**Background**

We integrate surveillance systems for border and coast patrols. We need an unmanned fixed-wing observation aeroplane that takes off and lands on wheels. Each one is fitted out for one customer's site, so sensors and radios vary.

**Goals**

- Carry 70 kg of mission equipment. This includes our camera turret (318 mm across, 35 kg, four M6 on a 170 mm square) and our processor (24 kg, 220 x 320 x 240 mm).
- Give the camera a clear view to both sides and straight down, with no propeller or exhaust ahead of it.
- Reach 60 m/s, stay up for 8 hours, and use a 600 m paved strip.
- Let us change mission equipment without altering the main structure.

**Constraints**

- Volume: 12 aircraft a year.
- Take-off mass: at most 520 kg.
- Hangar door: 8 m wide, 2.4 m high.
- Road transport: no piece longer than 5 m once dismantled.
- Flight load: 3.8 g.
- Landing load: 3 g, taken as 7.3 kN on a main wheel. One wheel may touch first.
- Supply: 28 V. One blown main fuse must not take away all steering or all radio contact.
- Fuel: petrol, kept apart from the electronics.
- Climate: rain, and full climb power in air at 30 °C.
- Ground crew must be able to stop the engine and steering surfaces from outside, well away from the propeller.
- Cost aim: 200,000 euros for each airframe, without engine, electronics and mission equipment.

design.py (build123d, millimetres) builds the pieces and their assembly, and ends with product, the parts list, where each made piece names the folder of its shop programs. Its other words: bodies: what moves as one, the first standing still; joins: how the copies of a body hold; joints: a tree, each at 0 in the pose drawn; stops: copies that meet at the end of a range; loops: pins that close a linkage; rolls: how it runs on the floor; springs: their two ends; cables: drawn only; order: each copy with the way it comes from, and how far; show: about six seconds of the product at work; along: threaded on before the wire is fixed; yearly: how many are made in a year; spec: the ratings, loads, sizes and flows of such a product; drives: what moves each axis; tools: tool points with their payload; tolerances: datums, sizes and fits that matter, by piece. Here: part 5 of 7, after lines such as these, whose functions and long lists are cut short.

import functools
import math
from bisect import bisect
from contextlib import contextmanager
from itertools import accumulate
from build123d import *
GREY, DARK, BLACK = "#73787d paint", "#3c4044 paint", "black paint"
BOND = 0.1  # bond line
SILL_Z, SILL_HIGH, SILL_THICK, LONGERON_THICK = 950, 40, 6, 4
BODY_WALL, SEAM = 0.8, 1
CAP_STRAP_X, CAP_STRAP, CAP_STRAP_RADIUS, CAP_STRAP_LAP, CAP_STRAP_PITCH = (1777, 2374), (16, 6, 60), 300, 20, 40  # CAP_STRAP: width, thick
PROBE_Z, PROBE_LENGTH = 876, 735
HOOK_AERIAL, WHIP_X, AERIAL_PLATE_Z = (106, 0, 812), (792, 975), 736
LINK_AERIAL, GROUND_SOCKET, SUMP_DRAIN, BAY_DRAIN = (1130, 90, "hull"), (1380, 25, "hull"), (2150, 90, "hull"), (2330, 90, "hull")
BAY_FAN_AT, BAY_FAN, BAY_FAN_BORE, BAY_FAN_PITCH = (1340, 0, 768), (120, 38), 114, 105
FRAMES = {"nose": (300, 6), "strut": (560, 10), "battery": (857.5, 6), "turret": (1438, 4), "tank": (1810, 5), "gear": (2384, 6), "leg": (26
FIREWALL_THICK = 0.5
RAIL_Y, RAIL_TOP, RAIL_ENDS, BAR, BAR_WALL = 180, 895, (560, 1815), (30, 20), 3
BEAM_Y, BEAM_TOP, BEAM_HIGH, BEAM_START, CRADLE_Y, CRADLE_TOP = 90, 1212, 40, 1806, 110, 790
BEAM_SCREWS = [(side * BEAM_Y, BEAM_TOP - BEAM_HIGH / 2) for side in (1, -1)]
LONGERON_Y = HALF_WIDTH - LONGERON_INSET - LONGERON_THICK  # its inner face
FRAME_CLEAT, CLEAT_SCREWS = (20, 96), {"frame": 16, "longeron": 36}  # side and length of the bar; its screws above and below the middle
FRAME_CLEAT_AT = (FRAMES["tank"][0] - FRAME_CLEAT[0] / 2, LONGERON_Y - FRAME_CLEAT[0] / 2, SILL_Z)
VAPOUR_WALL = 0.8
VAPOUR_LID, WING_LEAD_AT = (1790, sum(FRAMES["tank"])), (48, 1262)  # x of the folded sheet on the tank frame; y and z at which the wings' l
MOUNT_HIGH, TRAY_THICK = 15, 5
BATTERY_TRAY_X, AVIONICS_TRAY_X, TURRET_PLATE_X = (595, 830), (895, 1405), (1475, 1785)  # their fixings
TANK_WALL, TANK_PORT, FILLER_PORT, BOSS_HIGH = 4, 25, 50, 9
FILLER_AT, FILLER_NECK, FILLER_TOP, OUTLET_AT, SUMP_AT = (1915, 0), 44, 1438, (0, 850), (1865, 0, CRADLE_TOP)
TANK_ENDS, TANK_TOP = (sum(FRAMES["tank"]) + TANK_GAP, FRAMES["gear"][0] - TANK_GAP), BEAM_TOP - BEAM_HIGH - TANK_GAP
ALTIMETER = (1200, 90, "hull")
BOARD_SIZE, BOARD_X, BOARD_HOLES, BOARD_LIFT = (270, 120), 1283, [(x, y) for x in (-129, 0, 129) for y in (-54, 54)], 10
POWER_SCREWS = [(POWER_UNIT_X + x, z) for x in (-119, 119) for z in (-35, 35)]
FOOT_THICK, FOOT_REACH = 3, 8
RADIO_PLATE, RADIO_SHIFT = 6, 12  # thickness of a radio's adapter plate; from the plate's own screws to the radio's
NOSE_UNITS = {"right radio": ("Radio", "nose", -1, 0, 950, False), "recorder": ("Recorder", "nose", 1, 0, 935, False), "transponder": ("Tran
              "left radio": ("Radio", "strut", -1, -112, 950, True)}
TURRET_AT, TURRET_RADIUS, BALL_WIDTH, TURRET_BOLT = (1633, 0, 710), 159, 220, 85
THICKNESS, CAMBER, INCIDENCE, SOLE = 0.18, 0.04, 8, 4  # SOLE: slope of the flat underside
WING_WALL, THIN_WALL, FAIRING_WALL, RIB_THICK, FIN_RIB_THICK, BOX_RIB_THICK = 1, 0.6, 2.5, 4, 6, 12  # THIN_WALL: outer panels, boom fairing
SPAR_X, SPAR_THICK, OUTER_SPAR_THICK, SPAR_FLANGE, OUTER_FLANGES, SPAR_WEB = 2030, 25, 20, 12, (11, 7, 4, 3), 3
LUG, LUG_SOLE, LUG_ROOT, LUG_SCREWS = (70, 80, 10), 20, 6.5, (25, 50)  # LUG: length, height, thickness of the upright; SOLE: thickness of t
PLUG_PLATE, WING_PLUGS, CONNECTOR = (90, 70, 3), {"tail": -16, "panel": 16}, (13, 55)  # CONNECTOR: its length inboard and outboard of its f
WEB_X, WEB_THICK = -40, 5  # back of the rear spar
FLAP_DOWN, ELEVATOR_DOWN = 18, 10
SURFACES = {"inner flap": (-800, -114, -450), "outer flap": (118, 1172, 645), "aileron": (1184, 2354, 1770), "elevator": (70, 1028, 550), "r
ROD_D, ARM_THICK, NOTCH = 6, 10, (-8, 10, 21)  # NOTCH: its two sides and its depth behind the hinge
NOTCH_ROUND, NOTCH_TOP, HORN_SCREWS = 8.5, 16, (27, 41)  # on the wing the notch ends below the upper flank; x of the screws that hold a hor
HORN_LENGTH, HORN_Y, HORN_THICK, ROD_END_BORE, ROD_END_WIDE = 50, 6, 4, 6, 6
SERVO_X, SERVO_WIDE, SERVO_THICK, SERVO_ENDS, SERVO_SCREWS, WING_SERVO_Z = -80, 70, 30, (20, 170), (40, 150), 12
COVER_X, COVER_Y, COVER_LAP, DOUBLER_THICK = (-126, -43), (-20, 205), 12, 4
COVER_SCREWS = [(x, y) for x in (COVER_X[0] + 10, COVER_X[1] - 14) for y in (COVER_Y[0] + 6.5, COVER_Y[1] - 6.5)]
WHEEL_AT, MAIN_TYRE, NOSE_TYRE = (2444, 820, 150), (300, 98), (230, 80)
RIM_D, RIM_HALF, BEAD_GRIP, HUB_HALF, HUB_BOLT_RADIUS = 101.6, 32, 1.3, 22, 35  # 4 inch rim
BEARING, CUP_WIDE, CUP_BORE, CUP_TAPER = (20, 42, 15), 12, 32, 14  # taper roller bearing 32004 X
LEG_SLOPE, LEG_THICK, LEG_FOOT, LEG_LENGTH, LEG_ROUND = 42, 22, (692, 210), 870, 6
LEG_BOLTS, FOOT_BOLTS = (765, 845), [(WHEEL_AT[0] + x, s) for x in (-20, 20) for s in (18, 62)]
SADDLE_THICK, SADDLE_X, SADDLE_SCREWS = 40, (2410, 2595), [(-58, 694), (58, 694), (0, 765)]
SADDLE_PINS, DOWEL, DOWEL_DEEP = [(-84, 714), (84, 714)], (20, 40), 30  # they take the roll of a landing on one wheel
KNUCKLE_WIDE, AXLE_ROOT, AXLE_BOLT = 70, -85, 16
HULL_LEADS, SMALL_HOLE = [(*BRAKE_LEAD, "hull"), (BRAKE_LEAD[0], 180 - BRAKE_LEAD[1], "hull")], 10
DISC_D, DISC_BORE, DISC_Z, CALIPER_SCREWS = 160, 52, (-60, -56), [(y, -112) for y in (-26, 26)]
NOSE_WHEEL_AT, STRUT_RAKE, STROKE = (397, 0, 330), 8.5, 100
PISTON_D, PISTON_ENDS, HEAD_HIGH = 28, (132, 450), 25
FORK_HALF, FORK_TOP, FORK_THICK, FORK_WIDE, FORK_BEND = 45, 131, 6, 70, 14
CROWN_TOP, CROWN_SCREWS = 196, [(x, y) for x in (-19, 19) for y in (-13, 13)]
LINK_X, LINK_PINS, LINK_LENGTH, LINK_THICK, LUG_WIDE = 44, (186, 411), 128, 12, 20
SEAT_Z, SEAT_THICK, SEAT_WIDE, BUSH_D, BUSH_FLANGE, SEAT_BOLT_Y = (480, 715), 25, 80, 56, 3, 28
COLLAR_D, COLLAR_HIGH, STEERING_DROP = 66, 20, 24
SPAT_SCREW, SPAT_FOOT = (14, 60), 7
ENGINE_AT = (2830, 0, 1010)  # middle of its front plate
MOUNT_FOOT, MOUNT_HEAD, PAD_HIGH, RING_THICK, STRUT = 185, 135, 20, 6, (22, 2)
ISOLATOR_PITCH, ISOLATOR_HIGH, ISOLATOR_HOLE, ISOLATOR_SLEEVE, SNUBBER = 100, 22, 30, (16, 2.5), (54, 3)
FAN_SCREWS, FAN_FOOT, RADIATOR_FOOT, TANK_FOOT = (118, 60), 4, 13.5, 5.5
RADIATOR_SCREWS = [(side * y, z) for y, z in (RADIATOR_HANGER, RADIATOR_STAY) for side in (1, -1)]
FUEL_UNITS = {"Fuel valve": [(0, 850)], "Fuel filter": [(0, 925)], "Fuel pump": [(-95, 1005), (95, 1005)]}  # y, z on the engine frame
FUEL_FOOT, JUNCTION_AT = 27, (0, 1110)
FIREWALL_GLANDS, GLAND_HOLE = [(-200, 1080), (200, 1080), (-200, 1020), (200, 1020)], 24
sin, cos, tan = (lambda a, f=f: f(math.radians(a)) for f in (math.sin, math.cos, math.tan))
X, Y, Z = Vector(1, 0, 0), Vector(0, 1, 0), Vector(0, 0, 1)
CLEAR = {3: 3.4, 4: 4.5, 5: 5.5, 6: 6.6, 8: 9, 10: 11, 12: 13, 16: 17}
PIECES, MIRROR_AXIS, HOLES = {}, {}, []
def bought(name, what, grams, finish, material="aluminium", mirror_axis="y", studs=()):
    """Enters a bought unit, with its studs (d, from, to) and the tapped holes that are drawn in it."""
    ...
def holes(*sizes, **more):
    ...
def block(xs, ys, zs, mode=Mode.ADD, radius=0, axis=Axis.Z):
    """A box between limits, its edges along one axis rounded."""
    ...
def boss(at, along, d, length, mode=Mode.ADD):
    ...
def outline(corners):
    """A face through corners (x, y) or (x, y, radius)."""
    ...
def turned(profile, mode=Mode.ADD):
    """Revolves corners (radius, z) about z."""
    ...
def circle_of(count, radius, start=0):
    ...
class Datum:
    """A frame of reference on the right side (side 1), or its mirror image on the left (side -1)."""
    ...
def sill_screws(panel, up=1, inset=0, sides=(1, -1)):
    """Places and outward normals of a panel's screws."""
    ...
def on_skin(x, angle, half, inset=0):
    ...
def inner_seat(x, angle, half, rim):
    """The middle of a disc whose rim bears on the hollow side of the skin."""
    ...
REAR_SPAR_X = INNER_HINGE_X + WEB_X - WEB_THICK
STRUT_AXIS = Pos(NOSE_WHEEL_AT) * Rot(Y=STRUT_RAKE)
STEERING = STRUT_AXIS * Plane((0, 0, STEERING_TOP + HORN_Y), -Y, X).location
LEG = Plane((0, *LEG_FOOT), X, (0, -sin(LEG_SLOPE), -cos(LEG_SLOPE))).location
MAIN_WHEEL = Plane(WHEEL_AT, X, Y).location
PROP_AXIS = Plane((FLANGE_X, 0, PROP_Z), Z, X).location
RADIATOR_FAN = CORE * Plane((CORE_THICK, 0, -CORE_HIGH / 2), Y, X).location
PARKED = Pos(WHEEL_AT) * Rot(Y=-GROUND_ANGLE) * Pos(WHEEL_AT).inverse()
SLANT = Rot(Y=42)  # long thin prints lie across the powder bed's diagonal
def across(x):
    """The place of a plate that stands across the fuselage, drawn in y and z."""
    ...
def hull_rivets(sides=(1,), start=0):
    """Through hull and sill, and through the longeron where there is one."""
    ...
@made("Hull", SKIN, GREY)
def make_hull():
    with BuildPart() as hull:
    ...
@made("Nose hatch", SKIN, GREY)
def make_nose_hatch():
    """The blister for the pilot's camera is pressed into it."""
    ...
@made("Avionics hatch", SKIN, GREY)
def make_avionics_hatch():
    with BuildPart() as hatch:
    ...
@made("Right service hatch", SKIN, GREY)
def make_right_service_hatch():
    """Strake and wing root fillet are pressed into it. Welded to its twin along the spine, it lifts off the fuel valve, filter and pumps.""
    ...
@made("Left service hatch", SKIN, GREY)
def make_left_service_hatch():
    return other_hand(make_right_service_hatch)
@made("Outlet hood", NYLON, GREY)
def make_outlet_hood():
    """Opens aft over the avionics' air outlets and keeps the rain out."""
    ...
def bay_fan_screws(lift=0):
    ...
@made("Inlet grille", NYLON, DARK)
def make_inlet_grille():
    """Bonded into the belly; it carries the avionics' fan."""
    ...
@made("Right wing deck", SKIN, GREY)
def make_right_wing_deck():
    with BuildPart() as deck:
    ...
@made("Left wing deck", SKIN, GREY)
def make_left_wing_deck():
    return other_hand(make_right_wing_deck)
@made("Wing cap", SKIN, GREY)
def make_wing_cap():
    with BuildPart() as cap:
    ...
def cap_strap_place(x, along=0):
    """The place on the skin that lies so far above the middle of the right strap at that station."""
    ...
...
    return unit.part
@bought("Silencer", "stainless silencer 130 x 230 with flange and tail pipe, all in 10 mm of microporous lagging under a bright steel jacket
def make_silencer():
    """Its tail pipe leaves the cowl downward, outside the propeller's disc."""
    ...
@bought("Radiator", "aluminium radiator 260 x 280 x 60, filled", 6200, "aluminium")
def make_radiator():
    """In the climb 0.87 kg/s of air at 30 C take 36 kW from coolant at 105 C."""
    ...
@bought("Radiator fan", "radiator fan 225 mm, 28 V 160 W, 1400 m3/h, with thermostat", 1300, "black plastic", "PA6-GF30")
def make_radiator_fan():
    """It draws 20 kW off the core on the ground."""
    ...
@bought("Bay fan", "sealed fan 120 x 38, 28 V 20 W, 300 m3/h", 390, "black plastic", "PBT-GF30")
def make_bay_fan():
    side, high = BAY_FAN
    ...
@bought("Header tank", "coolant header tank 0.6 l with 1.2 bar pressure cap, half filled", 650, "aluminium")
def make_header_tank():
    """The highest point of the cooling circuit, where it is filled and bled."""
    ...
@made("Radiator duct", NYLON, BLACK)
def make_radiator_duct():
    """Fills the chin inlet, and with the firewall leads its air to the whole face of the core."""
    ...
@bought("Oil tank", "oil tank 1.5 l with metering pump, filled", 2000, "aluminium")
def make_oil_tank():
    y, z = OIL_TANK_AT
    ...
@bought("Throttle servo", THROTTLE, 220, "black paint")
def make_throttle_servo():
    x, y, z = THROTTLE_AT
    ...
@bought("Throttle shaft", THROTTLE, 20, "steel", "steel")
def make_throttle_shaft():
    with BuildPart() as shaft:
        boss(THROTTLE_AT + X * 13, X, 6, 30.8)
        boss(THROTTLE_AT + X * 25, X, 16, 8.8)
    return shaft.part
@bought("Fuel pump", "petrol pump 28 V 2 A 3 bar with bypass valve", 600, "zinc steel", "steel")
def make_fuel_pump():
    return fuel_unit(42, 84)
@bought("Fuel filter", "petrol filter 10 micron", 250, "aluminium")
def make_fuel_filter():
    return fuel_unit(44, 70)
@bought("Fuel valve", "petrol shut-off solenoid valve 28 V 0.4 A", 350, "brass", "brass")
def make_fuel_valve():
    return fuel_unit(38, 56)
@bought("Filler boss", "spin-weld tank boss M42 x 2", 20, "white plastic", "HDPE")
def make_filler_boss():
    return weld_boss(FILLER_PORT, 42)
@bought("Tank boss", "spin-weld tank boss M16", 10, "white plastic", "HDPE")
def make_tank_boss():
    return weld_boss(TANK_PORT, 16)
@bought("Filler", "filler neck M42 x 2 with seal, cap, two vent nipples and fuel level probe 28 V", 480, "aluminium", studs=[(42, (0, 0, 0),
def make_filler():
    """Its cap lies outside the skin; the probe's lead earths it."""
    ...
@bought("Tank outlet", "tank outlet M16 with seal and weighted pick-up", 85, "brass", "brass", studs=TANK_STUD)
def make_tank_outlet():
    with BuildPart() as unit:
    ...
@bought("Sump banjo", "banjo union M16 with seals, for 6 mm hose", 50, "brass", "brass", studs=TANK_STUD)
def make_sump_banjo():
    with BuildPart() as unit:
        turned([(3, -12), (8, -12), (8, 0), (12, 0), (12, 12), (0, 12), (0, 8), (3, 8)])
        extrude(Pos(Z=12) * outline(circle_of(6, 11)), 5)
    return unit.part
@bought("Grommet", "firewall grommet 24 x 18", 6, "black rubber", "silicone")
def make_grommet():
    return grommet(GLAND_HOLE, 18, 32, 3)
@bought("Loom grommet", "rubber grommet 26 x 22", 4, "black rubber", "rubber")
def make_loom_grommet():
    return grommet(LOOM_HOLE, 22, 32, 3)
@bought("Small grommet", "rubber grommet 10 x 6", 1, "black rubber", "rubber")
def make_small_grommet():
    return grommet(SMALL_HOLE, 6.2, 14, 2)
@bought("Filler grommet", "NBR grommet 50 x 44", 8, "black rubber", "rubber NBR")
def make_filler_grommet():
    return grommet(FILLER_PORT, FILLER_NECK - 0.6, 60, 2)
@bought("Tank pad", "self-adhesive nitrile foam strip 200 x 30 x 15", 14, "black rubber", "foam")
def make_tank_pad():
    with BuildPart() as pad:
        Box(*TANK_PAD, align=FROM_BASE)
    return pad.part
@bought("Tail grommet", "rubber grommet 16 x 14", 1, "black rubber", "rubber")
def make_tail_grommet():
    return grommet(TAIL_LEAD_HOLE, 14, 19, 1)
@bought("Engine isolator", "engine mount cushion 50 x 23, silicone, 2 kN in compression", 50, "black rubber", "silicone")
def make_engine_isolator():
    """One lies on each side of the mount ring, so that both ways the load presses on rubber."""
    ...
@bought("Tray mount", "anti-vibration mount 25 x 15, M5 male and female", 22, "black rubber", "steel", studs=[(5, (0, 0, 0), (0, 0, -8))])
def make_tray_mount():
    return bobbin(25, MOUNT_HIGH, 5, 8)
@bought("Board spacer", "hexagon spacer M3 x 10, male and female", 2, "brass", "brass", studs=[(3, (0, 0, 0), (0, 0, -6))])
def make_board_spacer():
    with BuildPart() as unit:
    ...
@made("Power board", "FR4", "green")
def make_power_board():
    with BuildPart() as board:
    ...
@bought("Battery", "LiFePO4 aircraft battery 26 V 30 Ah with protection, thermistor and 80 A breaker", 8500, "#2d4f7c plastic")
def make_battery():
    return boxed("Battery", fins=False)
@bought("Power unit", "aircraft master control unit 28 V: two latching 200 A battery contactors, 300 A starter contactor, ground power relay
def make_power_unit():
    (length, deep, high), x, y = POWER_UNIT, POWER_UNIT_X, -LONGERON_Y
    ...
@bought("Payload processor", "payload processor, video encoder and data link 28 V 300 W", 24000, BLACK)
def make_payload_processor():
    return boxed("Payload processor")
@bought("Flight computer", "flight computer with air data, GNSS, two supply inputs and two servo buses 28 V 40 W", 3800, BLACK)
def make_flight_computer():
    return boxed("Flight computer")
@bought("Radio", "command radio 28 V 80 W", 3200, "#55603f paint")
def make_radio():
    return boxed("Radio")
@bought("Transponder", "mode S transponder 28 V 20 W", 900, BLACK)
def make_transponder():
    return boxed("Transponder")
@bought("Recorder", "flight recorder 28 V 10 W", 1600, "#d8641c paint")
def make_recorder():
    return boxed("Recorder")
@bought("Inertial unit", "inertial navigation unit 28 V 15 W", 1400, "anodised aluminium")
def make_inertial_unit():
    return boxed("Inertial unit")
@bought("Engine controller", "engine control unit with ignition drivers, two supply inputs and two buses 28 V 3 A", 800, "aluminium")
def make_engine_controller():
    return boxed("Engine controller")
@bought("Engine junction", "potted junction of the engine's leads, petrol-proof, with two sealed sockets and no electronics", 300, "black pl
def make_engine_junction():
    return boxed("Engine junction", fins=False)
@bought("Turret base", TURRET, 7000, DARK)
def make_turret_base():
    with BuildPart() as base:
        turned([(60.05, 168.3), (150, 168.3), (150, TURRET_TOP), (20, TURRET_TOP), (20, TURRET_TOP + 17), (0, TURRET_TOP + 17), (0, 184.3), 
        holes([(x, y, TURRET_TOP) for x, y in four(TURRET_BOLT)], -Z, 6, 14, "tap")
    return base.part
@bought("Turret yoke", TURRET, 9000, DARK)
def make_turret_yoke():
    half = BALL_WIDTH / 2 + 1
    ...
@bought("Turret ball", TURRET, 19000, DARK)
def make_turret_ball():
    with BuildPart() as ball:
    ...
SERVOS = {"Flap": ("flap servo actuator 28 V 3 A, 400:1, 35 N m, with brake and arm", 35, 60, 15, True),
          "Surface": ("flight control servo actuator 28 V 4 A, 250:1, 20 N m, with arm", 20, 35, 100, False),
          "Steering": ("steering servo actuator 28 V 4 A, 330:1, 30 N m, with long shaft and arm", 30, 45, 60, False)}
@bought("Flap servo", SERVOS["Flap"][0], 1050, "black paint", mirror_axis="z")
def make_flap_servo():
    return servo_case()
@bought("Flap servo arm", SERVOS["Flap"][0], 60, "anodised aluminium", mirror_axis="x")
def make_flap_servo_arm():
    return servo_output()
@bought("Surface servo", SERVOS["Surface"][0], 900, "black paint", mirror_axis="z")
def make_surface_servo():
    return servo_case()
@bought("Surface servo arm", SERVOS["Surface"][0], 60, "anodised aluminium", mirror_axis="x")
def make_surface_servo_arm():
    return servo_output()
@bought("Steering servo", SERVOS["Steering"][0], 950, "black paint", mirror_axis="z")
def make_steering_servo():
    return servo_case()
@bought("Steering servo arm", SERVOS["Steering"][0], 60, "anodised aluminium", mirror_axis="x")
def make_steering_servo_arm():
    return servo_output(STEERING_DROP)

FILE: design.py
def pushrod(length):
    """Two SA6 rod ends in a turnbuckle, which sets the surface's neutral."""
    y = HORN_Y - ROD_END_WIDE / 2
    with BuildPart() as rod:
        for x in (0, -length):
            for d, wide in ((8, ROD_END_WIDE - 0.2), (21, 4.4)):
                boss((x, y - wide / 2, 0), Y, d, wide)
        boss((-8, y, 0), -X, 5.8, length - 16)
        boss((-24, y, 0), -X, 10, length - 48)
        holes([(x, HORN_Y, 0) for x in (0, -length)], -Y, ROD_END_BORE + 0.06, ROD_END_WIDE + 1)
    return rod.part


@bought("Wing pushrod", "pushrod with two 6 mm ball rod ends, 81 mm centres", 45, "stainless steel", "stainless steel", "z")
def make_wing_pushrod():
    return pushrod(math.hypot(SERVO_X, WING_SERVO_Z))


@bought("Pushrod", "pushrod with two 6 mm ball rod ends, 80 mm centres", 45, "stainless steel", "stainless steel", "z")
def make_pushrod():
    return pushrod(-SERVO_X)


def shoulder_screw(d, length, thread, tail):
    with BuildPart() as screw:
        turned([(0, 4), (0.85 * d, 4), (0.85 * d, 0), (d / 2, 0), (d / 2, -length), (thread / 2, -length), (thread / 2, -length - tail), (0, -length - tail)])
        hexagon_socket(3, 4, 2.5)
    return screw.part


@bought("Rod end screw", "shoulder screw 6 x 10, M5", 6, "zinc steel", "steel", studs=[(5, (0, 0, -10), (0, 0, -19))])
def make_rod_end_screw():
    return shoulder_screw(6, 10, 5, 9)


@bought("Scissor pin", "shoulder screw 6 x 40, M5", 13, "steel", "steel", studs=[(5, (0, 0, -40), (0, 0, -49))])
def make_scissor_pin():
    return shoulder_screw(6, 40, 5, 9)


@bought("Knee pin", "shoulder screw 6 x 16, M5", 8, "steel", "steel", studs=[(5, (0, 0, -16), (0, 0, -25))])
def make_knee_pin():
    return shoulder_screw(6, 16, 5, 9)


def tyre(d, width):
    r, half = d / 2, width / 2
    side = [(RIM_D / 2 - BEAD_GRIP, RIM_HALF), (60, RIM_HALF), (60 + 1.4 * (half - RIM_HALF), half, 0.3 * width), (r, half, 0.38 * width), (r, 9), (r - 3, 8.5), (r - 3, 6), (r, 5.5)]
    with BuildPart() as unit:
        turned([*side, *((c[0], -c[1], *c[2:]) for c in side[::-1])])
    return unit.part


@bought("Main tyre", "ribbed aircraft tyre 4.00-4 with tube", 1700, "black rubber", "rubber")
def make_main_tyre():
    return tyre(*MAIN_TYRE)


@bought("Nose tyre", "ribbed aircraft tyre 2.80/2.50-4 with tube", 900, "black rubber", "rubber")
def make_nose_tyre():
    return tyre(*NOSE_TYRE)


CALIPER = "floating electric disc brake caliper 28 V 3 A, 2 kN, with geared screw actuator"
PAD_RADIUS = 66


@bought("Brake caliper", CALIPER, 650, DARK)
def make_brake_caliper():
    back = KNUCKLE_WIDE / 2
    with BuildPart() as unit:
        block((52, 96), (-17, 17), (DISC_Z[0] - 18, DISC_Z[1] + 6), radius=6)
        boss((PAD_RADIUS, 0, DISC_Z[0] - 18), -Z, 33, 48)
        block((back, PAD_RADIUS), (-12, 12), (-122, -88))
        block((back, back + 10), (-33, 33), (-122, -102), radius=6, axis=Axis.X)
        block((40, DISC_D / 2 + 2), (-20, 20), (DISC_Z[0] - 3, DISC_Z[1] + 0.3), Mode.SUBTRACT)
        boss((PAD_RADIUS, 0, DISC_Z[0]), -Z, 24.1, 14.5, Mode.SUBTRACT)
        holes([(back, y, z) for y, z in CALIPER_SCREWS], X, CLEAR[6], 10)
    return unit.part


BRAKE_TRAVEL = 0.5


@bought("Brake piston", CALIPER, 50, "steel", "steel")
def make_brake_piston():
    with BuildPart() as unit:
        boss((PAD_RADIUS, 0, DISC_Z[0] - BRAKE_TRAVEL), -Z, 24, 14)
    return unit.part


@bought("Air data probe", "air data boom 735 mm with heated pitot-static head 28 V 60 W, two pairs of hose nipples and two vanes", 550, DARK, studs=[(16, (0, 0, -25), (0, 0, -52))])
def make_air_data_probe():
    with BuildPart() as unit:
        turned([(0, -52), (8, -52), (8, 0), (13, 0), (13, 85), (9, 95), (8, 590), (4, 605), (4, PROBE_LENGTH - 6), (2, PROBE_LENGTH), (0, PROBE_LENGTH)])
        for out in (X, Y):
            boss((0, 0, 472), out, 4, 44)
            boss(out * 38 + Z * 440, Z, 6, 50)
            extrude(Plane(out * 40 + Z * 436, out, out.cross(Z)) * outline([(-6, 14), (8, 14), (20, -14), (-14, -14)]), 1, both=True)
    return unit.part


@bought("Hook aerial", "swept sleeve dipole aerial 190 mm, 900 MHz, needs no ground plane, coaxial M6 stud", 70, DARK, "steel", studs=[(6, (0, 0, 10), (0, 0, 32))])
def make_hook_aerial():
    with BuildPart() as unit:
        turned([(0, 32), (3, 32), (3, 0), (8, 0), (7, -14), (0, -14)])
        path = Edge.make_three_point_arc((0, 0, -10), (-12, 0, -95), (-15, 0, -190))
        add(Solid.sweep(Face(Wire.make_circle(5, Plane(path @ 0, z_dir=path % 0))), Wire([path])))
    return unit.part


def whip():
    with BuildPart() as unit:
        turned([(0, 11), (3, 11), (3, 0), (8, 0), (5, -10), (4.5, -44), (1.6, -50), (1.6, -185), (0, -185)])
    return unit.part


WHIP_STUD = [(6, (0, 0, 0), (0, 0, 11))]


@bought("Whip aerial", "half-wave whip aerial 185 mm, 900 MHz, needs no ground plane, coaxial M6 stud", 40, DARK, "steel", studs=WHIP_STUD)
def make_whip_aerial():
    return whip()


@bought("Transponder aerial", "half-wave whip aerial 185 mm, 1030 to 1090 MHz, needs no ground plane, coaxial M6 stud", 40, DARK, "steel", studs=WHIP_STUD)
def make_transponder_aerial():
    return whip()


def skin_fitting(profile, thread=12):
    """A fitting on a stud through the skin."""
    with BuildPart() as unit:
        turned([(0, -14), (thread / 2, -14), (thread / 2, 0), *profile])
    return unit.part


SKIN_STUD = [(12, (0, 0, 0), (0, 0, -14))]


@bought("Satellite aerial", "GNSS aerial 46 mm, M12 stud", 110, GREY, studs=SKIN_STUD)
def make_satellite_aerial():
    return skin_fitting([(23, 0), (23, 8), (14, 42, 10), (0, 42)])


@bought("Pin socket", "starter interlock socket with flagged safety pin, M12", 40, "aluminium", studs=SKIN_STUD)
def make_pin_socket():
    return skin_fitting([(16, 0), (14, 6), (5, 6), (5, 2), (0, 2)])


@bought("Earth socket", "earthing socket M12 for refuelling, with bonding braid", 8, "aluminium", studs=SKIN_STUD)
def make_earth_socket():
    return skin_fitting([(10, 0), (9, 3), (3.2, 3), (3.2, -8), (0, -8)])


@bought("Drain valve", "flush fuel drain valve M12, push to open", 25, DARK, studs=SKIN_STUD)
def make_drain_valve():
    return skin_fitting([(14, 0), (12, 3), (3, 3), (3, 1), (0, 1)])


@bought("Link aerial", "flush cavity-backed slot aerial 70 mm, 2.3 GHz, coaxial M12 stud", 120, GREY, studs=SKIN_STUD)
def make_link_aerial():
    return skin_fitting([(35, 0), (35, 2), (28, 7), (0, 7)])


@bought("Master switch", "sealed key switch M12, 28 V 2 A, two poles, on and off pulses", 30, DARK, studs=SKIN_STUD)
def make_master_switch():
    return skin_fitting([(14, 0), (12, 4), (6, 4), (6, 2), (0, 2)])


@bought("Ground socket", "ground power and charging socket M16, 28 V 30 A, with cap", 45, DARK, studs=[(16, (0, 0, 0), (0, 0, -14))])
def make_ground_socket():
    return skin_fitting([(15, 0), (15, 3), (11, 3), (11, 12), (0, 12)], 16)


@bought("Charging valve", "strut charging valve M8 with bonded seal, 200 bar", 20, "brass", "brass", studs=[(8, (0, 0, 0), (0, 0, -9))])
def make_charging_valve():
    with BuildPart() as unit:
        extrude(outline(circle_of(6, 8)), 7)
        turned([(0, -9), (4, -9), (4, 14), (5, 14), (5, 24), (0, 24)])
    return unit.part


@bought("Stop switch", "sealed latching stop switch 16 mm, 28 V 5 A, two poles, closes when pressed, 22 kohm across each pole", 30, "#b02820 plastic", studs=[(16, (0, 0, 0), (0, 0, -26))])
def make_stop_switch():
    with BuildPart() as unit:
        turned([(0, -38), (6, -38), (6, -26), (8, -26), (8, 0), (12, 0), (12, 3), (8, 3), (8, 6), (0, 6)])
    return unit.part


@bought("Pilot camera", "bullet camera 24 x 44, 28 V 2 W", 70, "black paint")
def make_pilot_camera():
    with BuildPart() as unit:
        turned([(0, 2), (8, 2), (10, 0), (12, 0), (12, 44), (0, 44)])
    return unit.part


@bought("Altimeter", "laser landing altimeter 40 x 50, 28 V 3 W", 110, "black paint")
def make_altimeter():
    with BuildPart() as unit:
        turned([(0, -BODY_WALL), (12.4, -BODY_WALL), (12.4, 0), (20, 0), (20, 50), (0, 50)])
    return unit.part


@bought("Wing connector", "locking 12-pole circular plug and panel socket, M16, 5 A", 55, "aluminium", studs=[(16, (0, 0, 0), (0, 0, -CONNECTOR[0]))])
def make_wing_connector():
    inside, outside = CONNECTOR
    with BuildPart() as unit:
        turned([(0, -inside), (8, -inside), (8, 0), (12, 0), (12, 3), (9, 3), (9, 6), (11, 6), (11, 22), (9.5, 22), (9.5, outside), (0, outside)])
    return unit.part


@bought("Tip lamp", "LED navigation and strobe lamp 28 V 8 W", 90, "clear", "PC")
def make_tip_lamp():
    with BuildPart() as unit:
        extrude(Plane.XZ * outline([(-44, 0), (55, 0), (55, 23, 6), (-16, 23, 40)]), 11, both=True)
        boss((0, 0, 0), -Z, 12, 16)
    return unit.part


@bought("Magnetometer", "three-axis magnetometer 40 x 70, 28 V 1 W", 120, "black plastic", "ABS")
def make_magnetometer():
    with BuildPart() as unit:
        turned([(0, -8), (24, -8), (24, 0), (20, 0), (20, 62), (0, 62)])
    return unit.part


# ======== Standard parts
CAP_HEAD = {3: (5.5, 2.5), 4: (7, 3), 5: (8.5, 4), 6: (10, 5), 8: (13, 6), 10: (16, 8), 12: (18, 10)}  # diameter, key
NUTS = {"Lock nut": ("ISO7040", {5: (8, 4.7, 6.2), 6: (10, 5.2, 7), 8: (13, 6.8, 9.2), 12: (18, 10.8, 14.4), 16: (24, 14.8, 19.6)}),  # across flats, hexagon, overall
        "Thin nut": ("ISO4035", {12: (18, 6, 6), 16: (24, 8, 8)})}
WASHERS = {5: (5.3, 10, 1), 12: (13, 24, 2.5), 16: (17, 30, 3)}

PIECES["Button screw M4x6"] = {"finish": GREY}  # the panels' screws are painted with the skin
PIECES.update({"Rod seal": {"bought": "ORING 28x2.5"}, "Barrel seal": {"bought": "ORING 38x2.5"}})
WHEEL_BEARING = "taper roller bearing 32004 X, 20 x 42 x 15, with sealing ring"  # 27 kN static; a pair runs back to back


def hexagon_socket(key, top, depth):
    extrude(Pos(Z=top) * outline(circle_of(6, key / 2 / cos(30))), depth, dir=-Z, mode=Mode.SUBTRACT)


def make_cap_screw(d, length):
    head, key = CAP_HEAD[d]
    with BuildPart() as screw:
        turned([(0, -length), (d / 2 - 0.5, -length), (d / 2, 0.5 - length), (d / 2, 0), (head / 2, 0), (head / 2, 0.9 * d), (head / 2 - 0.1 * d, d), (0, d)])
        hexagon_socket(key, d, 0.55 * d)
    return screw.part


def make_button_screw(d, length):
    head = d * (0.95 if d < 6 else 0.875)
    with BuildPart() as screw:
        turned([(0, -length), (d / 2 - 0.5, -length), (d / 2, 0.5 - length), (d / 2, 0), (head, 0), (head, 0.08 * d), (0.9 * head, 0.22 * d), (0.4 * d, 0.55 * d), (0, 0.55 * d)])
        hexagon_socket(0.625 * d, 0.55 * d, 0.33 * d)
    return screw.part


def make_rivet(d, grip):
    """As set, with both heads."""
    head = [(d / 2, 0), (0.875 * d, 0), (0.75 * d, 0.3 * d), (0.3 * d, 0.58 * d), (0, 0.58 * d)]
    with BuildPart() as set_rivet:
        turned(head + [(r, -grip - z) for r, z in head[::-1]])
    return set_rivet.part


def make_nut(kind, d):
    flats, hexagon, high = NUTS[kind][1][d]
    with BuildPart() as nut:
        extrude(outline(circle_of(6, flats / 2 / cos(30))), hexagon)
        turned([(0, 0), (flats / 2, 0), (0.6 * flats, 0.08 * flats), (0.6 * flats, hexagon - 0.08 * flats), (flats / 2, hexagon), (0, hexagon)], Mode.INTERSECT)
        boss((0, 0, 0), Z, 0.85 * flats, high)
        boss((0, 0, 0), Z, d, high, Mode.SUBTRACT)
    return nut.part


@bought("Disc nut", "all-metal lock nut ISO 7042 M6", 3, "zinc steel", "steel")
def make_disc_nut():
    with BuildPart() as nut:
        extrude(outline(circle_of(6, 5 / cos(30))), 4.5)
        boss((0, 0, 0), Z, 9, 6)
        holes([(0, 0, 0)], Z, 6, 6, "tap")
    return nut.part


def make_dowel_pin():
    with BuildPart() as pin:
        boss((0, 0, 0), Z, *DOWEL)
        chamfer(pin.edges().filter_by(GeomType.CIRCLE), 2)
    return pin.part


def make_washer(d):
    bore, outside, thick = WASHERS[d]
    return sleeve(outside, bore, thick)


def make_insert(d, length):
    with BuildPart() as insert:
        turned([(d / 2, 0), (d / 2 + 0.5, 0), (d / 2 + 0.5, -length), (d / 2, -length)])
    return insert.part


def raceway(z, play=0):
    return CUP_BORE / 2 + z * tan(CUP_TAPER) + play, z


@bought("Bearing inner ring", WHEEL_BEARING, 60, "steel", "steel")
def make_bearing_inner_ring():
    """The cone with its rollers and seal."""
    bore, _, wide = BEARING
    with BuildPart() as cone:
        turned([(bore / 2, 0), raceway(0, -0.02), raceway(wide, -0.02), (bore / 2, wide)])
    return cone.part


@bought("Bearing outer ring", WHEEL_BEARING, 40, "steel", "steel")
def make_bearing_outer_ring():
    with BuildPart() as cup:
        turned([raceway(0), (BEARING[1] / 2, 0), (BEARING[1] / 2, CUP_WIDE), raceway(CUP_WIDE)])
    return cup.part


def o_ring(bore):
    with BuildPart() as ring:
        Torus((bore + SEAL_CORD) / 2, SEAL_CORD / 2)
    return ring.part


def make_rod_seal():
    return o_ring(PISTON_D)


def make_barrel_seal():
    return o_ring(BARREL_SEAL)


# ======== Order of assembly: each copy is placed, joined and given its way in, step by step
PLACES, BODIES, JOINS, ORDER = {}, {"airframe": []}, [], [[]]
JOINTS, LOOPS, DRIVES, STOPS = [], [], [], []
HOME, RUNWAY = Datum(), Datum(PARKED)
SIDES = {"Right": HOME, "Left": Datum(side=-1)}


def enter(piece, datum, body):
    PLACES.setdefault(piece, []).append(PARKED * datum.location(MIRROR_AXIS.get(piece, "y")))
    BODIES.setdefault(body, []).append(name := f"{piece}-{len(PLACES[piece])}")
    return name


def step(names, way, travel, lowered=0):
    """What goes into a bay is first lowered into it by so much."""
    course = {"path": [RUNWAY.way(way) * travel, RUNWAY.way(Z) * lowered]} if lowered else {"from": RUNWAY.way(way), "travel": travel} if way else {}
    ORDER[-1].append({"put": names, **course})


def put(piece, datum=HOME, way=None, travel=100, body="airframe", **joins):
    """Places one copy, which comes from that way; joins name what it is glued, pressed or welded to."""
    step([name := enter(piece, datum, body)], way, travel)
    JOINS.extend([name, other, kind] for kind, others in joins.items() for other in ([others] if isinstance(others, str) else others))
    return name


def put_unit(parts, way, travel=100, lowered=0):
    """Places the parts (piece, datum, body) of a bought unit together."""
    step(names := [enter(*part) for part in parts], way, travel, lowered)
    return names


@contextmanager
def group(name, way, travel):
    """What is built aside first, and then brought in as one."""
    ORDER.append([])
    yield
    built = ORDER.pop()
    ORDER[-1].append({"group": name, "steps": built})
    step(["@" + name], way, travel)


def hardware(piece, size, datum, seats, out, travel, body, lowered=0):
    PIECES.setdefault(piece, {})["bought"] = size
    return put_unit([(piece, datum.facing(seat, out), body) for seat in seats], datum.way(out), travel, lowered)


def screws(d, length, datum, seats, out, body="airframe", button=False, travel=None, lowered=0):
    """Every thread without a lock nut is set in medium threadlocker."""
    name, standard = ("Button screw", "ISO7380") if button else ("Cap screw", "ISO4762")
    return hardware(f"{name} M{d}x{length}", f"{standard} M{d}x{length}", datum, seats, out, travel or length + 2, body, lowered)


def nuts(d, datum, seats, out, body="airframe", kind="Lock nut", travel=None):
    return hardware(f"{kind} M{d}", f"{NUTS[kind][0]} M{d}", datum, seats, out, travel or 2 * d, body)


def washers(d, datum, seats, out, body="airframe"):
    """Returns the seats on top of the washers."""
    hardware(f"Washer M{d}", f"ISO7089 M{d}", datum, seats, out, 2 * d, body)
    return [Vector(seat) + out * WASHERS[d][2] for seat in seats]


def inserts(d, length, host, seats, out):
    JOINS.extend([name, host, "press"] for name in hardware(f"Insert M{d}x{length}", f"INSERT M{d}x{length}", HOME, seats, out, length + 2, "airframe"))


def rivet(rivets, datum=HOME):
    for at, out, d, grip in rivets:
        size = f"{d}x{round(grip, 1):g}"
        hardware("Rivet " + size, "RIVET " + size, datum, [at], out, 10, "airframe")
        PIECES["Rivet " + size].update(material="aluminium", finish=GREY)


def pivot(at, axis):
    return {"at": RUNWAY.point(at), "axis": RUNWAY.way(axis)}


def joint(name, on, datum, axis, span=None, kind="hinge", **more):
    """The body of that name moves about, or along, an axis of the datum. Left and right count alike."""
    way = datum.way(axis) * (datum.side if kind == "hinge" else 1)
    JOINTS.append({"name": name, "type": kind, "on": on, "moves": name, **pivot(datum.point(0, 0, 0), way), **({"range": span} if span else {}), **more})


def drive(name, parts, rated, peak, speed, brake=False):
    DRIVES.append({"joint": name, "by": parts, "rated": rated, "peak": peak, "speed": speed, "brake": brake})


def upright(y):
    """The place of a rib or lever that is drawn in x and z."""
    return Pos(Y=y) * Plane.XZ.location


def fit_servo(name, kind, hinge, z=0, lean=0, drop=0):
    shaft = hinge * Pos(SERVO_X, 0, z)
    parts = put_unit([(kind + " servo", shaft * Pos(Y=drop), "airframe"), (kind + " servo arm", shaft * Rot(Y=lean), name + " servo")], hinge.way(-Z), 80)
    screws(5, 16, hinge, [(WEB_X, y + drop, z) for y in SERVO_SCREWS], X)
    drive(name, parts, *SERVOS[kind][1:])


def fit_pushrod(name, hinge, span, z=0, lean=0):
    """Servo arm, pushrod and horn form a parallelogram."""
    eye = hinge * Pos((Rot(Y=lean) * Pos(Z=-HORN_LENGTH)).position)
    put("Wing pushrod" if z else "Pushrod", eye * Rot(Y=math.degrees(math.atan2(z, -SERVO_X))), hinge.way(-Y), 20, name + " pushrod")
    for datum, body in ((eye, name), (eye * Pos(SERVO_X, 0, z), name + " servo")):
        put("Rod end screw", datum.facing((0, HORN_Y - ROD_END_WIDE, 0), -Y), hinge.way(-Y), 22, body)
        nuts(5, datum, [(0, HORN_Y + HORN_THICK, 0)], Y, body)
    joint(name, "airframe", hinge, Y, span)
    joint(name + " servo", "airframe", hinge * Pos(SERVO_X, SERVO_ENDS[0], z), Y)
    joint(name + " pushrod", name + " servo", eye * Pos(SERVO_X, 2, z), Y)
    LOOPS.append({"between": [name, name + " pushrod"], **pivot(eye.point(0, 2, 0), hinge.way(Y))})


# Servo, height of its shaft, angle of the surface as drawn, range from there (trailing edge down counts plus)
CONTROLS = {"inner flap": ("Flap", WING_SERVO_Z, SOLE, (0, 35)), "outer flap": ("Flap", WING_SERVO_Z, SOLE + FLAP_DOWN, (-FLAP_DOWN, 35 - FLAP_DOWN)),
            "aileron": ("Surface", WING_SERVO_Z, SOLE + FLAP_DOWN, (-20 - FLAP_DOWN, 35 - FLAP_DOWN)), "elevator": ("Surface", 0, ELEVATOR_DOWN, (-25 - ELEVATOR_DOWN, 25 - ELEVATOR_DOWN)),
            "rudder": ("Surface", 0, 0, (-25, 25))}


def cover_datum(hinge, kind):
    """The outside of a servo's cover, which stands a little proud of a thin skin."""
    return cover_place(hinge, kind) * Pos(Z=BOND / 2 - (WING_WALL - THIN_WALL) * (kind != "inner flap"))


def fit_hinge_arms(hinge, kind):
    for y in hinge_stations(kind):
        put("Hinge arm", hinge * upright(y), hinge.way(X), 30)
    screws(5, 16, hinge, [(WEB_X - WEB_THICK, y, 0) for y in hinge_stations(kind)], -X)


def fit_servo_frame(hinge, kind, skin):
    put("Servo frame", cover_datum(hinge, kind) * Pos(Z=WING_WALL + DOUBLER_THICK / 2), hinge.way(Z), glue=skin)


def fit_surface(side, hinge, kind):
    """Servo, cover and control surface."""
    name, (servo, z, lean, _), (start, end, middle) = f"{side.lower()} {kind}", CONTROLS[kind], SURFACES[kind]
    surface, cover, tail = hinge * Rot(Y=lean), cover_datum(hinge, kind), kind in ("elevator", "rudder")
    fit_servo(name, servo, hinge * Pos(Y=middle), z, lean)
    put("Servo cover", cover * Pos(Z=WING_WALL / 2), cover.way(-Z), 60)
    screws(4, 6, cover, [(x, y, 0) for x, y in COVER_SCREWS], -Z, button=True)
    with group(name, hinge.way(X), 250):
        skin = put(kind.capitalize() if tail else f"{side} {kind}", surface, body=name)
        for number, way, travel in ((2, -Y, middle - start + 120), (1, -Y, 100), (3, Y, 100)):
            plain, horn = ("Tail surface rib", "Tail horn rib") if tail else ("Inner flap rib", "Inner flap horn rib")
            piece = f"{kind.capitalize()} rib {number}" if kind in ("outer flap", "aileron") else horn if number == 2 else plain
            place = upright(surface_rib_y(kind)[number - 1])
            if kind == "rudder" and number != 2:
                piece, place = "Rudder end rib", Pos(Y=start + ARM_THICK / 2 if number == 1 else end - ARM_THICK / 2)
            put(piece, surface * place, hinge.way(way), travel, name, glue=skin)
            if number == 2:
                put("Horn", surface * upright(middle + HORN_Y + HORN_THICK / 2), surface.way(-X), 80, name)
                screws(4, 10, surface, [(x, middle + HORN_Y, 0) for x in HORN_SCREWS], -Y, name)  # with a long driver, through the open end


def fit_hinge_rod(hinge, kind):
    start, end = rod_ends(kind)
    put(kind.capitalize() + " rod", hinge.facing((0, 0, 0), Y), hinge.way(Y), end - start + 30)
    nuts(6, hinge, [(0, start, 0)], -Y)
    nuts(6, hinge, [(0, end, 0)], Y)


def link_surface(side, hinge, kind):
    _, z, lean, span = CONTROLS[kind]
    fit_pushrod(f"{side.lower()} {kind}", hinge * Pos(Y=SURFACES[kind][2]), span, z, lean)


def build_fuselage():
    sill = put("Right sill", HOME * Pos(Z=SILL_Z))
    longeron = put("Right longeron", HOME * Pos(Z=SILL_Z), -Y, glue=sill)
    side_pad = Plane((sum(TANK_ENDS) / 2, LONGERON_Y, SILL_Z + 20), X, -Y).location
    put("Tank pad", HOME * side_pad, -Y, 20, glue=longeron)
    ports = [("Filler boss", "Filler", Vector(*FILLER_AT, TANK_TOP), Z, 400), ("Tank boss", "Tank outlet", Vector(TANK_ENDS[1], *OUTLET_AT), X, 30), ("Tank boss", "Sump banjo", Vector(SUMP_AT), -Z, 30)]

    def frame_on_sill(name, way):
        return put(name.capitalize() + " frame", HOME * across(FRAMES[name][0] + FRAMES[name][1] / 2), way, 600, glue=longeron if on_longerons(name) else sill)
    with group("tank bay", -Y, 100):
        frames = {"tank": frame_on_sill("tank", None)}
        put("Vapour wall", HOME * across(FRAMES["tank"][0] - VAPOUR_WALL), -X, glue=frames["tank"])
        rivet(wall_rivets("tank"))
        for side in SIDES.values():
            put("Frame cleat", side * Pos(FRAME_CLEAT_AT), -X)
        screws(8, 25, HOME, [(sum(FRAMES["tank"]), y, z) for y, z in four(FRAME_CLEAT_AT[1], CLEAT_SCREWS["frame"], SILL_Z)], X)
        cradles = [put("Tank cradle", side * Pos(0, CRADLE_Y, CRADLE_TOP), X, 40, glue=frames["tank"]) for side in SIDES.values()]
        frames["gear"] = frame_on_sill("gear", X)
        JOINS.extend([cradle, frames["gear"], "glue"] for cradle in cradles)
        for side in SIDES.values():
            for name, face, out in (("tank", sum(FRAMES["tank"]), X), ("gear", FRAMES["gear"][0], -X)):
                put("Tank pad", side * Plane((face, BEAM_Y, SILL_Z + 60), Z, out).location, out, 20, glue=frames[name])
        with group("tank", Z, 700):
            tank = put("Fuel tank")
            for piece, _, at, out, _ in ports:
                put(piece, HOME.facing(at, out), out, 20, weld=tank)  # spin-welded
        for name, face, out in (("tank", FRAMES["tank"][0], -X), ("gear", sum(FRAMES["gear"]), X)):
            for y, z in LOOM_HOLES[0]:
                put("Loom grommet", HOME.facing((face, y, z), out), out, 10, press=frames[name])
        for _, piece, at, out, travel in ports:
            put(piece, HOME.facing(at + out * BOSS_HIGH, out), out, travel)
        for side in SIDES.values():
            beam = put("Wing beam", side * Pos(0, BEAM_Y, BEAM_TOP), -X, 900, glue=[frames["tank"], frames["gear"]])
            put("Tank pad", side * Plane((sum(TANK_ENDS) / 2, BEAM_Y, BEAM_TOP - BEAM_HIGH), X, -Z).location, side.way(Y), 250, glue=beam)
            for x in (SPAR_X, REAR_SPAR_X):
                put("Wing lug", side * Pos(x, 0, BEAM_TOP) * upright(BEAM_Y), Z)
                screws(10, 35, side, [(x - s, BEAM_Y, BEAM_TOP + LUG_SOLE) for s in LUG_SCREWS], Z)
    with group("engine bulkhead", -Y, 100):
        frames["engine"] = frame_on_sill("engine", None)
        put("Firewall", HOME * across(PAD_X - FIREWALL_THICK / 2), X)
        rivet(wall_rivets("engine"))
        for y, z in FIREWALL_GLANDS:
            put("Grommet", HOME.facing((PAD_X, y, z), X), X, 20, press=frames["engine"])
        for name, places in {**FUEL_UNITS, "Engine junction": [JUNCTION_AT]}.items():
            for y, z in places:
                put(name, HOME * Plane((FRAMES["engine"][0], y, z), -Y, -X).location, -X)
        screws(5, 8, HOME, [(FRAMES["engine"][0] - FOOT_THICK, y, z) for y, z in FUEL_SCREWS + feet("Engine junction", *JUNCTION_AT)], -X)
    screws(8, 20, HOME, [(PAD_X, y, z) for y, z in BEAM_SCREWS], X)
    frames.update({name: frame_on_sill(name, -Y) for name in ("nose", "strut", "battery", "turret", "leg")})
    left = put("Left longeron", SIDES["Left"] * Pos(Z=SILL_Z), -Y, 200, glue=[frames[name] for name in frames if on_longerons(name)])
    put("Tank pad", SIDES["Left"] * side_pad, Z, 250, glue=left)
    sills = [sill, put("Left sill", SIDES["Left"] * Pos(Z=SILL_Z), -Y, 200, glue=[left, frames["nose"], frames["strut"], frames["engine"]])]
    for side in SIDES.values():
        screws(8, 20, side, [(FRAME_CLEAT_AT[0], LONGERON_Y + LONGERON_THICK, SILL_Z + up * CLEAT_SCREWS["longeron"]) for up in (1, -1)], Y, button=True)
        put("Rail", side * Pos(0, RAIL_Y, RAIL_TOP), -X, 1600, glue=[frames[name] for name in ("strut", "battery", "turret", "tank")])
    for x, face, out in zip(SADDLE_X, (FRAMES["gear"][0], sum(FRAMES["leg"])), (-X, X)):
        saddle = put("Gear saddle", HOME * Plane((x, 0, 0), Z.cross(out), out).location, -Z, 200)
        pins = hardware("Dowel pin", "ISO2338 {}x{}".format(*DOWEL), HOME, [Vector(x, y, z) + out * (SADDLE_THICK / 2 - DOWEL_DEEP) for y, z in SADDLE_PINS], out, DOWEL_DEEP + 8, "airframe")
        JOINS.extend([pin, saddle, "press"] for pin in pins)
        screws(10, 30, HOME, [(face, y, z) for y, z in SADDLE_SCREWS], out)
    with group("hull", -Z, 400):
        hull = put("Hull", glue=[*sills, *frames.values()])
        for place in (SUMP_DRAIN, BAY_DRAIN):
            fit_through_skin("Drain valve", place)
        fit_through_skin("Link aerial", LINK_AERIAL)
        fit_through_skin("Ground socket", GROUND_SOCKET, 16)
        inserts(4, 8, put("Inlet grille", HOME, Z, glue=hull), bay_fan_screws(), Z)
        put("Bay fan", HOME * Pos(BAY_FAN_AT), Z)
        screws(4, 45, HOME, bay_fan_screws(BAY_FAN[1]), Z)
    rivet(hull_rivets((1, -1)))
    for at, out in (on_skin(*place) for place in HULL_LEADS):
        put("Small grommet", HOME.facing(at, out), out, 10, press=hull)
    up = -on_skin(*ALTIMETER)[1]
    put("Altimeter", HOME.facing(inner_seat(*ALTIMETER, 20), up), up, 20, glue=hull)  # bedded in silicone, which is cut to change it
    plate = put("Aerial plate", HOME * SLANT.inverse(), -Z, glue=hull)
    inserts(6, 12, plate, [(x, 0, AERIAL_PLATE_Z) for x in WHIP_X], -Z)
    for piece, x in zip(("Whip aerial", "Transponder aerial"), WHIP_X):
        put(piece, HOME * Pos(x, 0, AERIAL_PLATE_Z), -Z, 20)


def build_wheel(name, wheel, tyre_piece, axle_body, braked):
    """Two halves, each with its bearing, bolted together through the tyre."""
    for half in (wheel, wheel * Rot(X=180)):
        with group(f"{name} half {len(PLACES.get('Wheel half', ()))}", None if half is wheel else half.way(Z), 100):
            hub = put("Wheel half", half, body=name)
            seat = half * Pos(Z=HUB_HALF - BEARING[2])
            outer, _ = put_unit([("Bearing outer ring", seat, name), ("Bearing inner ring", seat, axle_body)], half.way(Z), 40)
            JOINS.append([outer, hub, "press"])
        if half is wheel:
            put(tyre_piece, wheel, wheel.way(-Z), 100, name)
            put("Bearing spacer", wheel * Pos(Z=BEARING[2] - HUB_HALF), wheel.way(-Z), 80, axle_body)
    if braked:
        put("Disc carrier", wheel * Pos(Z=DISC_Z[1]), wheel.way(-Z), 60, name)
        put("Brake disc", wheel * Pos(Z=DISC_Z[0]), wheel.way(-Z), 30, name)
    bolts = circle_of(3, HUB_BOLT_RADIUS)
    screws(6, 90 if braked else 55, wheel, [(x, y, HUB_HALF) for x, y in bolts], Z, name)
    if braked:
        put_unit([("Disc nut", wheel.facing((x, y, DISC_Z[0]), -Z), name) for x, y in bolts], wheel.way(-Z), 12)
    else:
        nuts(6, wheel, [(x, y, -HUB_HALF) for x, y in bolts], -Z, name)


def build_main_gear():
    for side, datum in SIDES.items():
        leg, wheel, name, brake = datum * LEG, datum * MAIN_WHEEL, side.lower() + " wheel", side.lower() + " brake"
        put("Main leg", leg, leg.way(-Y), 260)
        screws(12, 40, leg, [(x, s, -LEG_THICK / 2) for x in SADDLE_X for s in LEG_BOLTS], -Z, travel=120, lowered=700)
        put("Knuckle", datum * across(WHEEL_AT[0]), leg.way(Z))
        screws(8, 35, leg, [(x, s, -LEG_THICK / 2) for x, s in FOOT_BOLTS], -Z)
        put("Main axle", wheel, wheel.way(Z), 30)
        screws(8, 18, wheel, [(x, y, AXLE_ROOT + 7) for x, y in four(AXLE_BOLT)], Z)
        with group(name, wheel.way(Z), 150):
            build_wheel(name, wheel, "Main tyre", "airframe", True)
        nuts(16, wheel, [(0, 0, HUB_HALF)], Z)
        caliper = put_unit([("Brake caliper", wheel, "airframe"), ("Brake piston", wheel, brake)], X, 150)
        screws(6, 20, wheel, [(KNUCKLE_WIDE / 2 + 10, y, z) for y, z in CALIPER_SCREWS], X)
        joint(name, "airframe", wheel, -Z)
        joint(brake, "airframe", wheel * Pos(PAD_RADIUS, 0, DISC_Z[0] - 8), Z, (0, BRAKE_TRAVEL), "slide")
        STOPS.extend({"joint": brake, "at": at, "between": [caliper[1], other]} for at, other in ((0, caliper[0]), (BRAKE_TRAVEL, f"Brake disc-{len(PLACES['Brake disc'])}")))
        drive(brake, caliper, 2000, 2500, 2)


def build_nose_gear():
    strut, turns, slides = HOME * STRUT_AXIS, "steering", "suspension"
    up, down, wheel = strut.way(Z), strut.way(-Z), strut * Plane((0, 0, 0), X, Y).location
    with group("steering head", Z, 500):
        put("Strut barrel", strut, body=turns)
        for piece, z, flange in (("Lower seat", SEAT_Z[0], -Z), ("Upper seat", SEAT_Z[1], Z)):
            with group(piece.lower(), up, 320):
                seat = put(piece, strut * Pos(Z=z + SEAT_THICK / 2))
                put("Steering bush", strut.facing(Z * (z + SEAT_THICK / 2) + flange * (SEAT_THICK / 2), -flange), strut.way(flange), 30, press=seat)
        with group("steering drive", Y, 100):
            put("Steering plate", strut * upright((SEAT_WIDE + WEB_THICK) / 2))
            fit_servo(turns, "Steering", HOME * STEERING, drop=STEERING_DROP)
        screws(5, 12, strut, [(x, SEAT_WIDE / 2 + WEB_THICK, z) for x, z in SIDE_SCREWS], Y)
        put("Steering arm", strut, up, 40, turns)
        with group("strut cap", up, 205):
            cap = put("Strut cap", strut, body=turns)
            put("Barrel seal", strut * Pos(Z=CAP_SEAL_Z), down, 175, turns)
        for out in ARM_SCREWS:
            screws(6, 20, strut, [out * COLLAR_D / 2 + Z * ARM_SCREW_Z], out, turns)
        fit_pushrod(turns, HOME * STEERING, (-30, 30))
    screws(8, 25, HOME, [(sum(FRAMES["strut"]), y, seat_bolt_z(z)) for z in SEAT_Z for y in (-SEAT_BOLT_Y, SEAT_BOLT_Y)], X)
    put("Strut spring", strut * Pos(Z=SPRING_SEATS[0]), down, 360, turns)
    with group("piston", down, 130):
        gland = put("Strut gland", strut, body=turns)
        put("Rod seal", strut * Pos(Z=SEAL_Z), down, 35, turns)
        put("Barrel seal", strut * Pos(Z=GLAND_SEAL_Z), up, 35, turns)
        put("Strut piston", strut, down, 120, slides)
        head = put("Piston head", strut, up, 40, slides)
    put("Scissor collar", strut, down, 300, turns)
    for out in COLLAR_SCREWS:
        screws(6, 18, strut, [out * COLLAR_D / 2 + Z * LINK_PINS[1]], out, turns)
    put("Charging valve", strut * Pos(Z=VALVE_Z), up, 20, turns)
    put("Fork crown", strut, down, 80, slides)
    screws(8, 55, strut, [(0, -22, LINK_PINS[0])], -Y, slides)
    nuts(8, strut, [(0, 22, LINK_PINS[0])], Y, slides)
    put("Nose fork", strut, down, 40, slides)
    screws(6, 16, strut, [(x, y, FORK_TOP - FORK_THICK) for x, y in CROWN_SCREWS], -Z, slides)
    with group("nose wheel", down, 200):
        build_wheel("nose wheel", wheel, "Nose tyre", slides, False)
        for z, out in ((HUB_HALF, Y), (-FORK_HALF, -Y)):
            put("Fork spacer", wheel * Pos(Z=z), out, 40, slides)
    put("Nose axle", wheel, -Y, 150, slides)
    nuts(16, wheel, washers(16, wheel, [(0, 0, FORK_HALF + FORK_THICK)], Z, slides), Z, slides)
    for piece, aft in (("Spat nose", -1), ("Spat tail", 1)):
        put(piece, strut, strut.way(X * aft), 150, slides)
        for out in (Y, -Y):
            screws(5, 12, strut, [Vector(SPAT_SCREW[0] * aft, 0, SPAT_SCREW[1]) + out * (FORK_HALF + FORK_THICK + SPAT_FOOT)], out, slides)
    lower, upper = (Vector(LINK_X, 0, z) for z in LINK_PINS)
    knee = (lower + upper) / 2 + X * math.sqrt(LINK_LENGTH ** 2 - (upper - lower).length ** 2 / 4)
    for pin, body, hand in ((upper, "upper scissor", Y), (lower, "lower scissor", -Y)):
        put("Scissor link", strut * Plane(pin, knee - pin, (knee - pin).cross(hand)).location, strut.way(X), 80, body)
    for piece, pin, half, body in (("Scissor pin", upper, 20, turns), ("Scissor pin", lower, 20, slides), ("Knee pin", knee, 8, "upper scissor")):
        put(piece, strut.facing(pin - Y * half, -Y), -Y, 60, body)
        nuts(5, strut, [pin + Y * half], Y, body)
    joint(slides, turns, strut * Pos(Z=PISTON_ENDS[1]), Z, (0, STROKE), "slide")
    STOPS.extend({"joint": slides, "at": at, "between": [head, other]} for at, other in ((0, gland), (STROKE, cap)))
    joint("upper scissor", turns, strut * Pos(upper), Y)
    joint("lower scissor", "upper scissor", strut * Pos(knee), Y)
    LOOPS.append({"between": ["lower scissor", slides], **pivot(strut.point(lower), Y)})
    joint("nose wheel", slides, wheel, -Z)


def build_power_plant():
    with group("cooling", X, 100):
        radiator = put("Radiator")
        put("Radiator duct", HOME, -X, glue=radiator)
        fan = HOME * RADIATOR_FAN
        put("Radiator fan", fan, fan.way(Z))
        screws(5, 12, fan, [(*p, FAN_FOOT) for p in four(*FAN_SCREWS)], Z)
    screws(6, 20, HOME, [(PAD_X + RADIATOR_FOOT, y, z) for y, z in RADIATOR_SCREWS], X)
    with group("power plant", Z, 800):
        ring = put("Mount ring", HOME * Pos(0, 0, ENGINE_AT[2]) * across(RING_X))
        for angle in (45, 135, 225, 315):
            foot = HOME * Pos(PAD_X, 0, ENGINE_AT[2]) * Rot(X=angle) * Pos(Y=MOUNT_FOOT * math.sqrt(2))
            strut = put("Mount strut", foot * Pos(X=PAD_HIGH) * Rot(Z=-STRUT_LEAN), -X, weld=ring)  # TIG
            put("Mount foot", foot.facing((0, 0, 0), X), -X, weld=strut)
        mounts, front = four(ISOLATOR_PITCH, up=ENGINE_AT[2]), RING_X - ISOLATOR_HIGH
        for y, z in mounts:
            for x, out in ((RING_X, -X), (RING_X + RING_THICK, X)):
                put("Engine isolator", HOME.facing((x, y, z), out), out, 20, press=ring)
            put("Isolator sleeve", HOME.facing((front, y, z), X), X, 60)
            for x, out in ((front, -X), (ENGINE_AT[0] - SNUBBER[1], X)):
                put("Snubber washer", HOME.facing((x, y, z), out), out, 20)
        with group("engine", X, 60):
            engine = put("Engine")
            for name, at in (("Generator", GENERATOR_AT), ("Starter", STARTER_AT)):
                put(name, HOME * Pos(at), Z, 200)
                screws(8, 20, HOME, [at + Vector(-8, y, z) for y, z in ACCESSORY_EARS[name]], -X)
            ORDER[-1][0]["put"].append(shaft := enter("Propeller shaft", HOME * PROP_AXIS, "propeller"))
            throttle = put_unit([("Throttle servo", HOME, "airframe"), ("Throttle shaft", HOME, "throttle")], X, 30)
            screws(4, 10, HOME, THROTTLE_SCREWS, -Y, button=True)
            put("Air filter", HOME.facing(THROTTLE_AT - Y * 25, -Y), -Y, 40, press=engine)
            put("Silencer", HOME, -Z)
            screws(8, 20, HOME, [EXHAUST_AT + Vector(0, y, -8) for y in (-78, 78)], -Z)
        screws(10, 80, HOME, [(front - SNUBBER[1], y, z) for y, z in mounts], -X)
    screws(10, 20, HOME, [(FRAMES["engine"][0], y, z) for y, z in MOUNT_BOLTS], -X, lowered=700)
    for piece in ("Header tank", "Oil tank"):
        put(piece, HOME, Z, 200)
    screws(6, 12, HOME, [(PAD_X + TANK_FOOT, y, z) for y, z in TANK_SCREWS], X)
    joint("propeller", "airframe", HOME * PROP_AXIS * Pos(Z=-50), Z)
    drive("propeller", [engine, shaft], 92, 100, 30000)  # 48 kW at 5000 rpm
    joint("throttle", "airframe", HOME * Pos(THROTTLE_AT + X * 38), X, (-20, 60))
    drive("throttle", throttle, 2, 4, 200)


def load_tray(name, z):
    for unit, x, y in LOADS[name]:
        put(unit, HOME * Pos(x, y, z), Z, 550)
    screws(5, 8, HOME, [(x, y, z + FOOT_THICK) for x, y in load_screws(name)], Z)


def mount_tray(name, points, z, thick):
    """A tray on four rubber mounts; returns the height of its top."""
    put_unit([("Tray mount", HOME * Pos(x, y, z), "airframe") for x, y in points], Z, 20)
    put(name, HOME * Pos(Z=z + MOUNT_HIGH), Z, 550)
    screws(5, 12, HOME, [(x, y, z + MOUNT_HIGH + thick) for x, y in points], Z)
    return z + MOUNT_HIGH + thick

def build_equipment():
    for name, (unit, host, *_) in NOSE_UNITS.items():
        way_in = {"travel": 160, "lowered": 400} if host == "strut" else {}  # down ahead of the left radio, then aft
        seat = HOME * nose_unit_place(name)
        if unit == "Radio":
            put("Radio plate", seat * Pos(Z=-RADIO_PLATE), Z, 350)
            screws(5, 8, HOME * nose_seat(name), [(*foot, RADIO_PLATE - 3) for foot in feet(unit)], Z, button=True, **way_in)
        put(unit, seat, Z, 350)
        screws(5, 8, seat, [(*foot, FOOT_THICK) for foot in feet(unit)], Z, **way_in)
    put("Power unit", HOME, Z, 300)
    screws(5, 8, HOME, [(x, FOOT_THICK - LONGERON_Y, SILL_Z + z) for x, z in POWER_SCREWS], Y, lowered=400)
    deck = mount_tray("Turret plate", tray_points(TURRET_PLATE_X), RAIL_TOP, TRAY_THICK)
    centre = HOME * Pos(TURRET_AT)
    base, yoke, ball = put_unit([("Turret base", centre, "airframe"), ("Turret yoke", centre, "pan"), ("Turret ball", centre, "tilt")], -Z, 250)
    screws(6, 16, HOME, [(TURRET_AT[0] + x, y, deck) for x, y in four(TURRET_BOLT)], Z)
    joint("pan", "airframe", centre * Pos(Z=176), Z)
    joint("tilt", "pan", centre, Y, (-110, 20))
    drive("pan", [base, yoke], 4, 10, 60)
    drive("tilt", [yoke, ball], 3, 7, 60)
    load_tray("Turret plate", deck)
    mount_tray("Avionics tray", tray_points(AVIONICS_TRAY_X), RAIL_TOP, TRAY_THICK)
    put_unit([("Board spacer", HOME * Pos(BOARD_X + x, y, deck), "airframe") for x, y in BOARD_HOLES], Z, 20)
    put("Power board", HOME * Pos(BOARD_X, 0, deck + BOARD_LIFT), Z, 500)
    screws(3, 8, HOME, [(BOARD_X + x, y, deck + BOARD_LIFT + 1.6) for x, y in BOARD_HOLES], Z)
    load_tray("Avionics tray", deck)
    put("Battery tray", HOME * Pos(Z=RAIL_TOP), Z, 550)
    screws(5, 12, HOME, [(x, y, RAIL_TOP + TRAY_THICK) for x, y in tray_points(BATTERY_TRAY_X)], Z)
    load_tray("Battery tray", RAIL_TOP + TRAY_THICK)


def screw_panel(panel, up=1):
    for at, normal in sill_screws(panel, up):
        screws(4, 6, HOME, [at], normal, button=True)


def fit_through_skin(piece, place, d=12):
    at, normal = on_skin(*place)
    put(piece, HOME.facing(at, normal), normal, 20)
    nuts(d, HOME, washers(d, HOME, [inner_seat(*place, WASHERS[d][1] / 2)], -normal), -normal, kind="Thin nut")


def screw_cap_straps(up):
    """Through the wing cap (1) or the decks (-1)."""
    for at, normal in (on_skin(*cap_strap_place(x, up * CAP_STRAP_PITCH / 2)) for x in CAP_STRAP_X):
        for datum in SIDES.values():
            screws(4, 6, datum, [at], normal, button=True)


def build_deck():
    lid, (y, z) = put("Vapour lid", HOME, Z, 300, glue="Tank frame-1"), WING_LEAD_AT
    for piece, at in (("Loom grommet", y), ("Loom grommet", -y), ("Small grommet", 0)):
        put(piece, HOME.facing((VAPOUR_LID[0], at, z), -X), -X, 10, press=lid)
    for side, datum in SIDES.items():
        deck = put(f"{side} wing deck", datum, datum.way(Y), glue=["Tank frame-1", "Gear frame-1"])
        for x in CAP_STRAP_X:
            centre, out = on_skin(*cap_strap_place(x), BODY_WALL + BOND + CAP_STRAP_RADIUS)
            put("Cap strap", datum * Plane(centre, out, X - out * out.X).location, datum.way(-out), 20, glue=deck)
    screw_panel("deck")
    screw_cap_straps(-1)
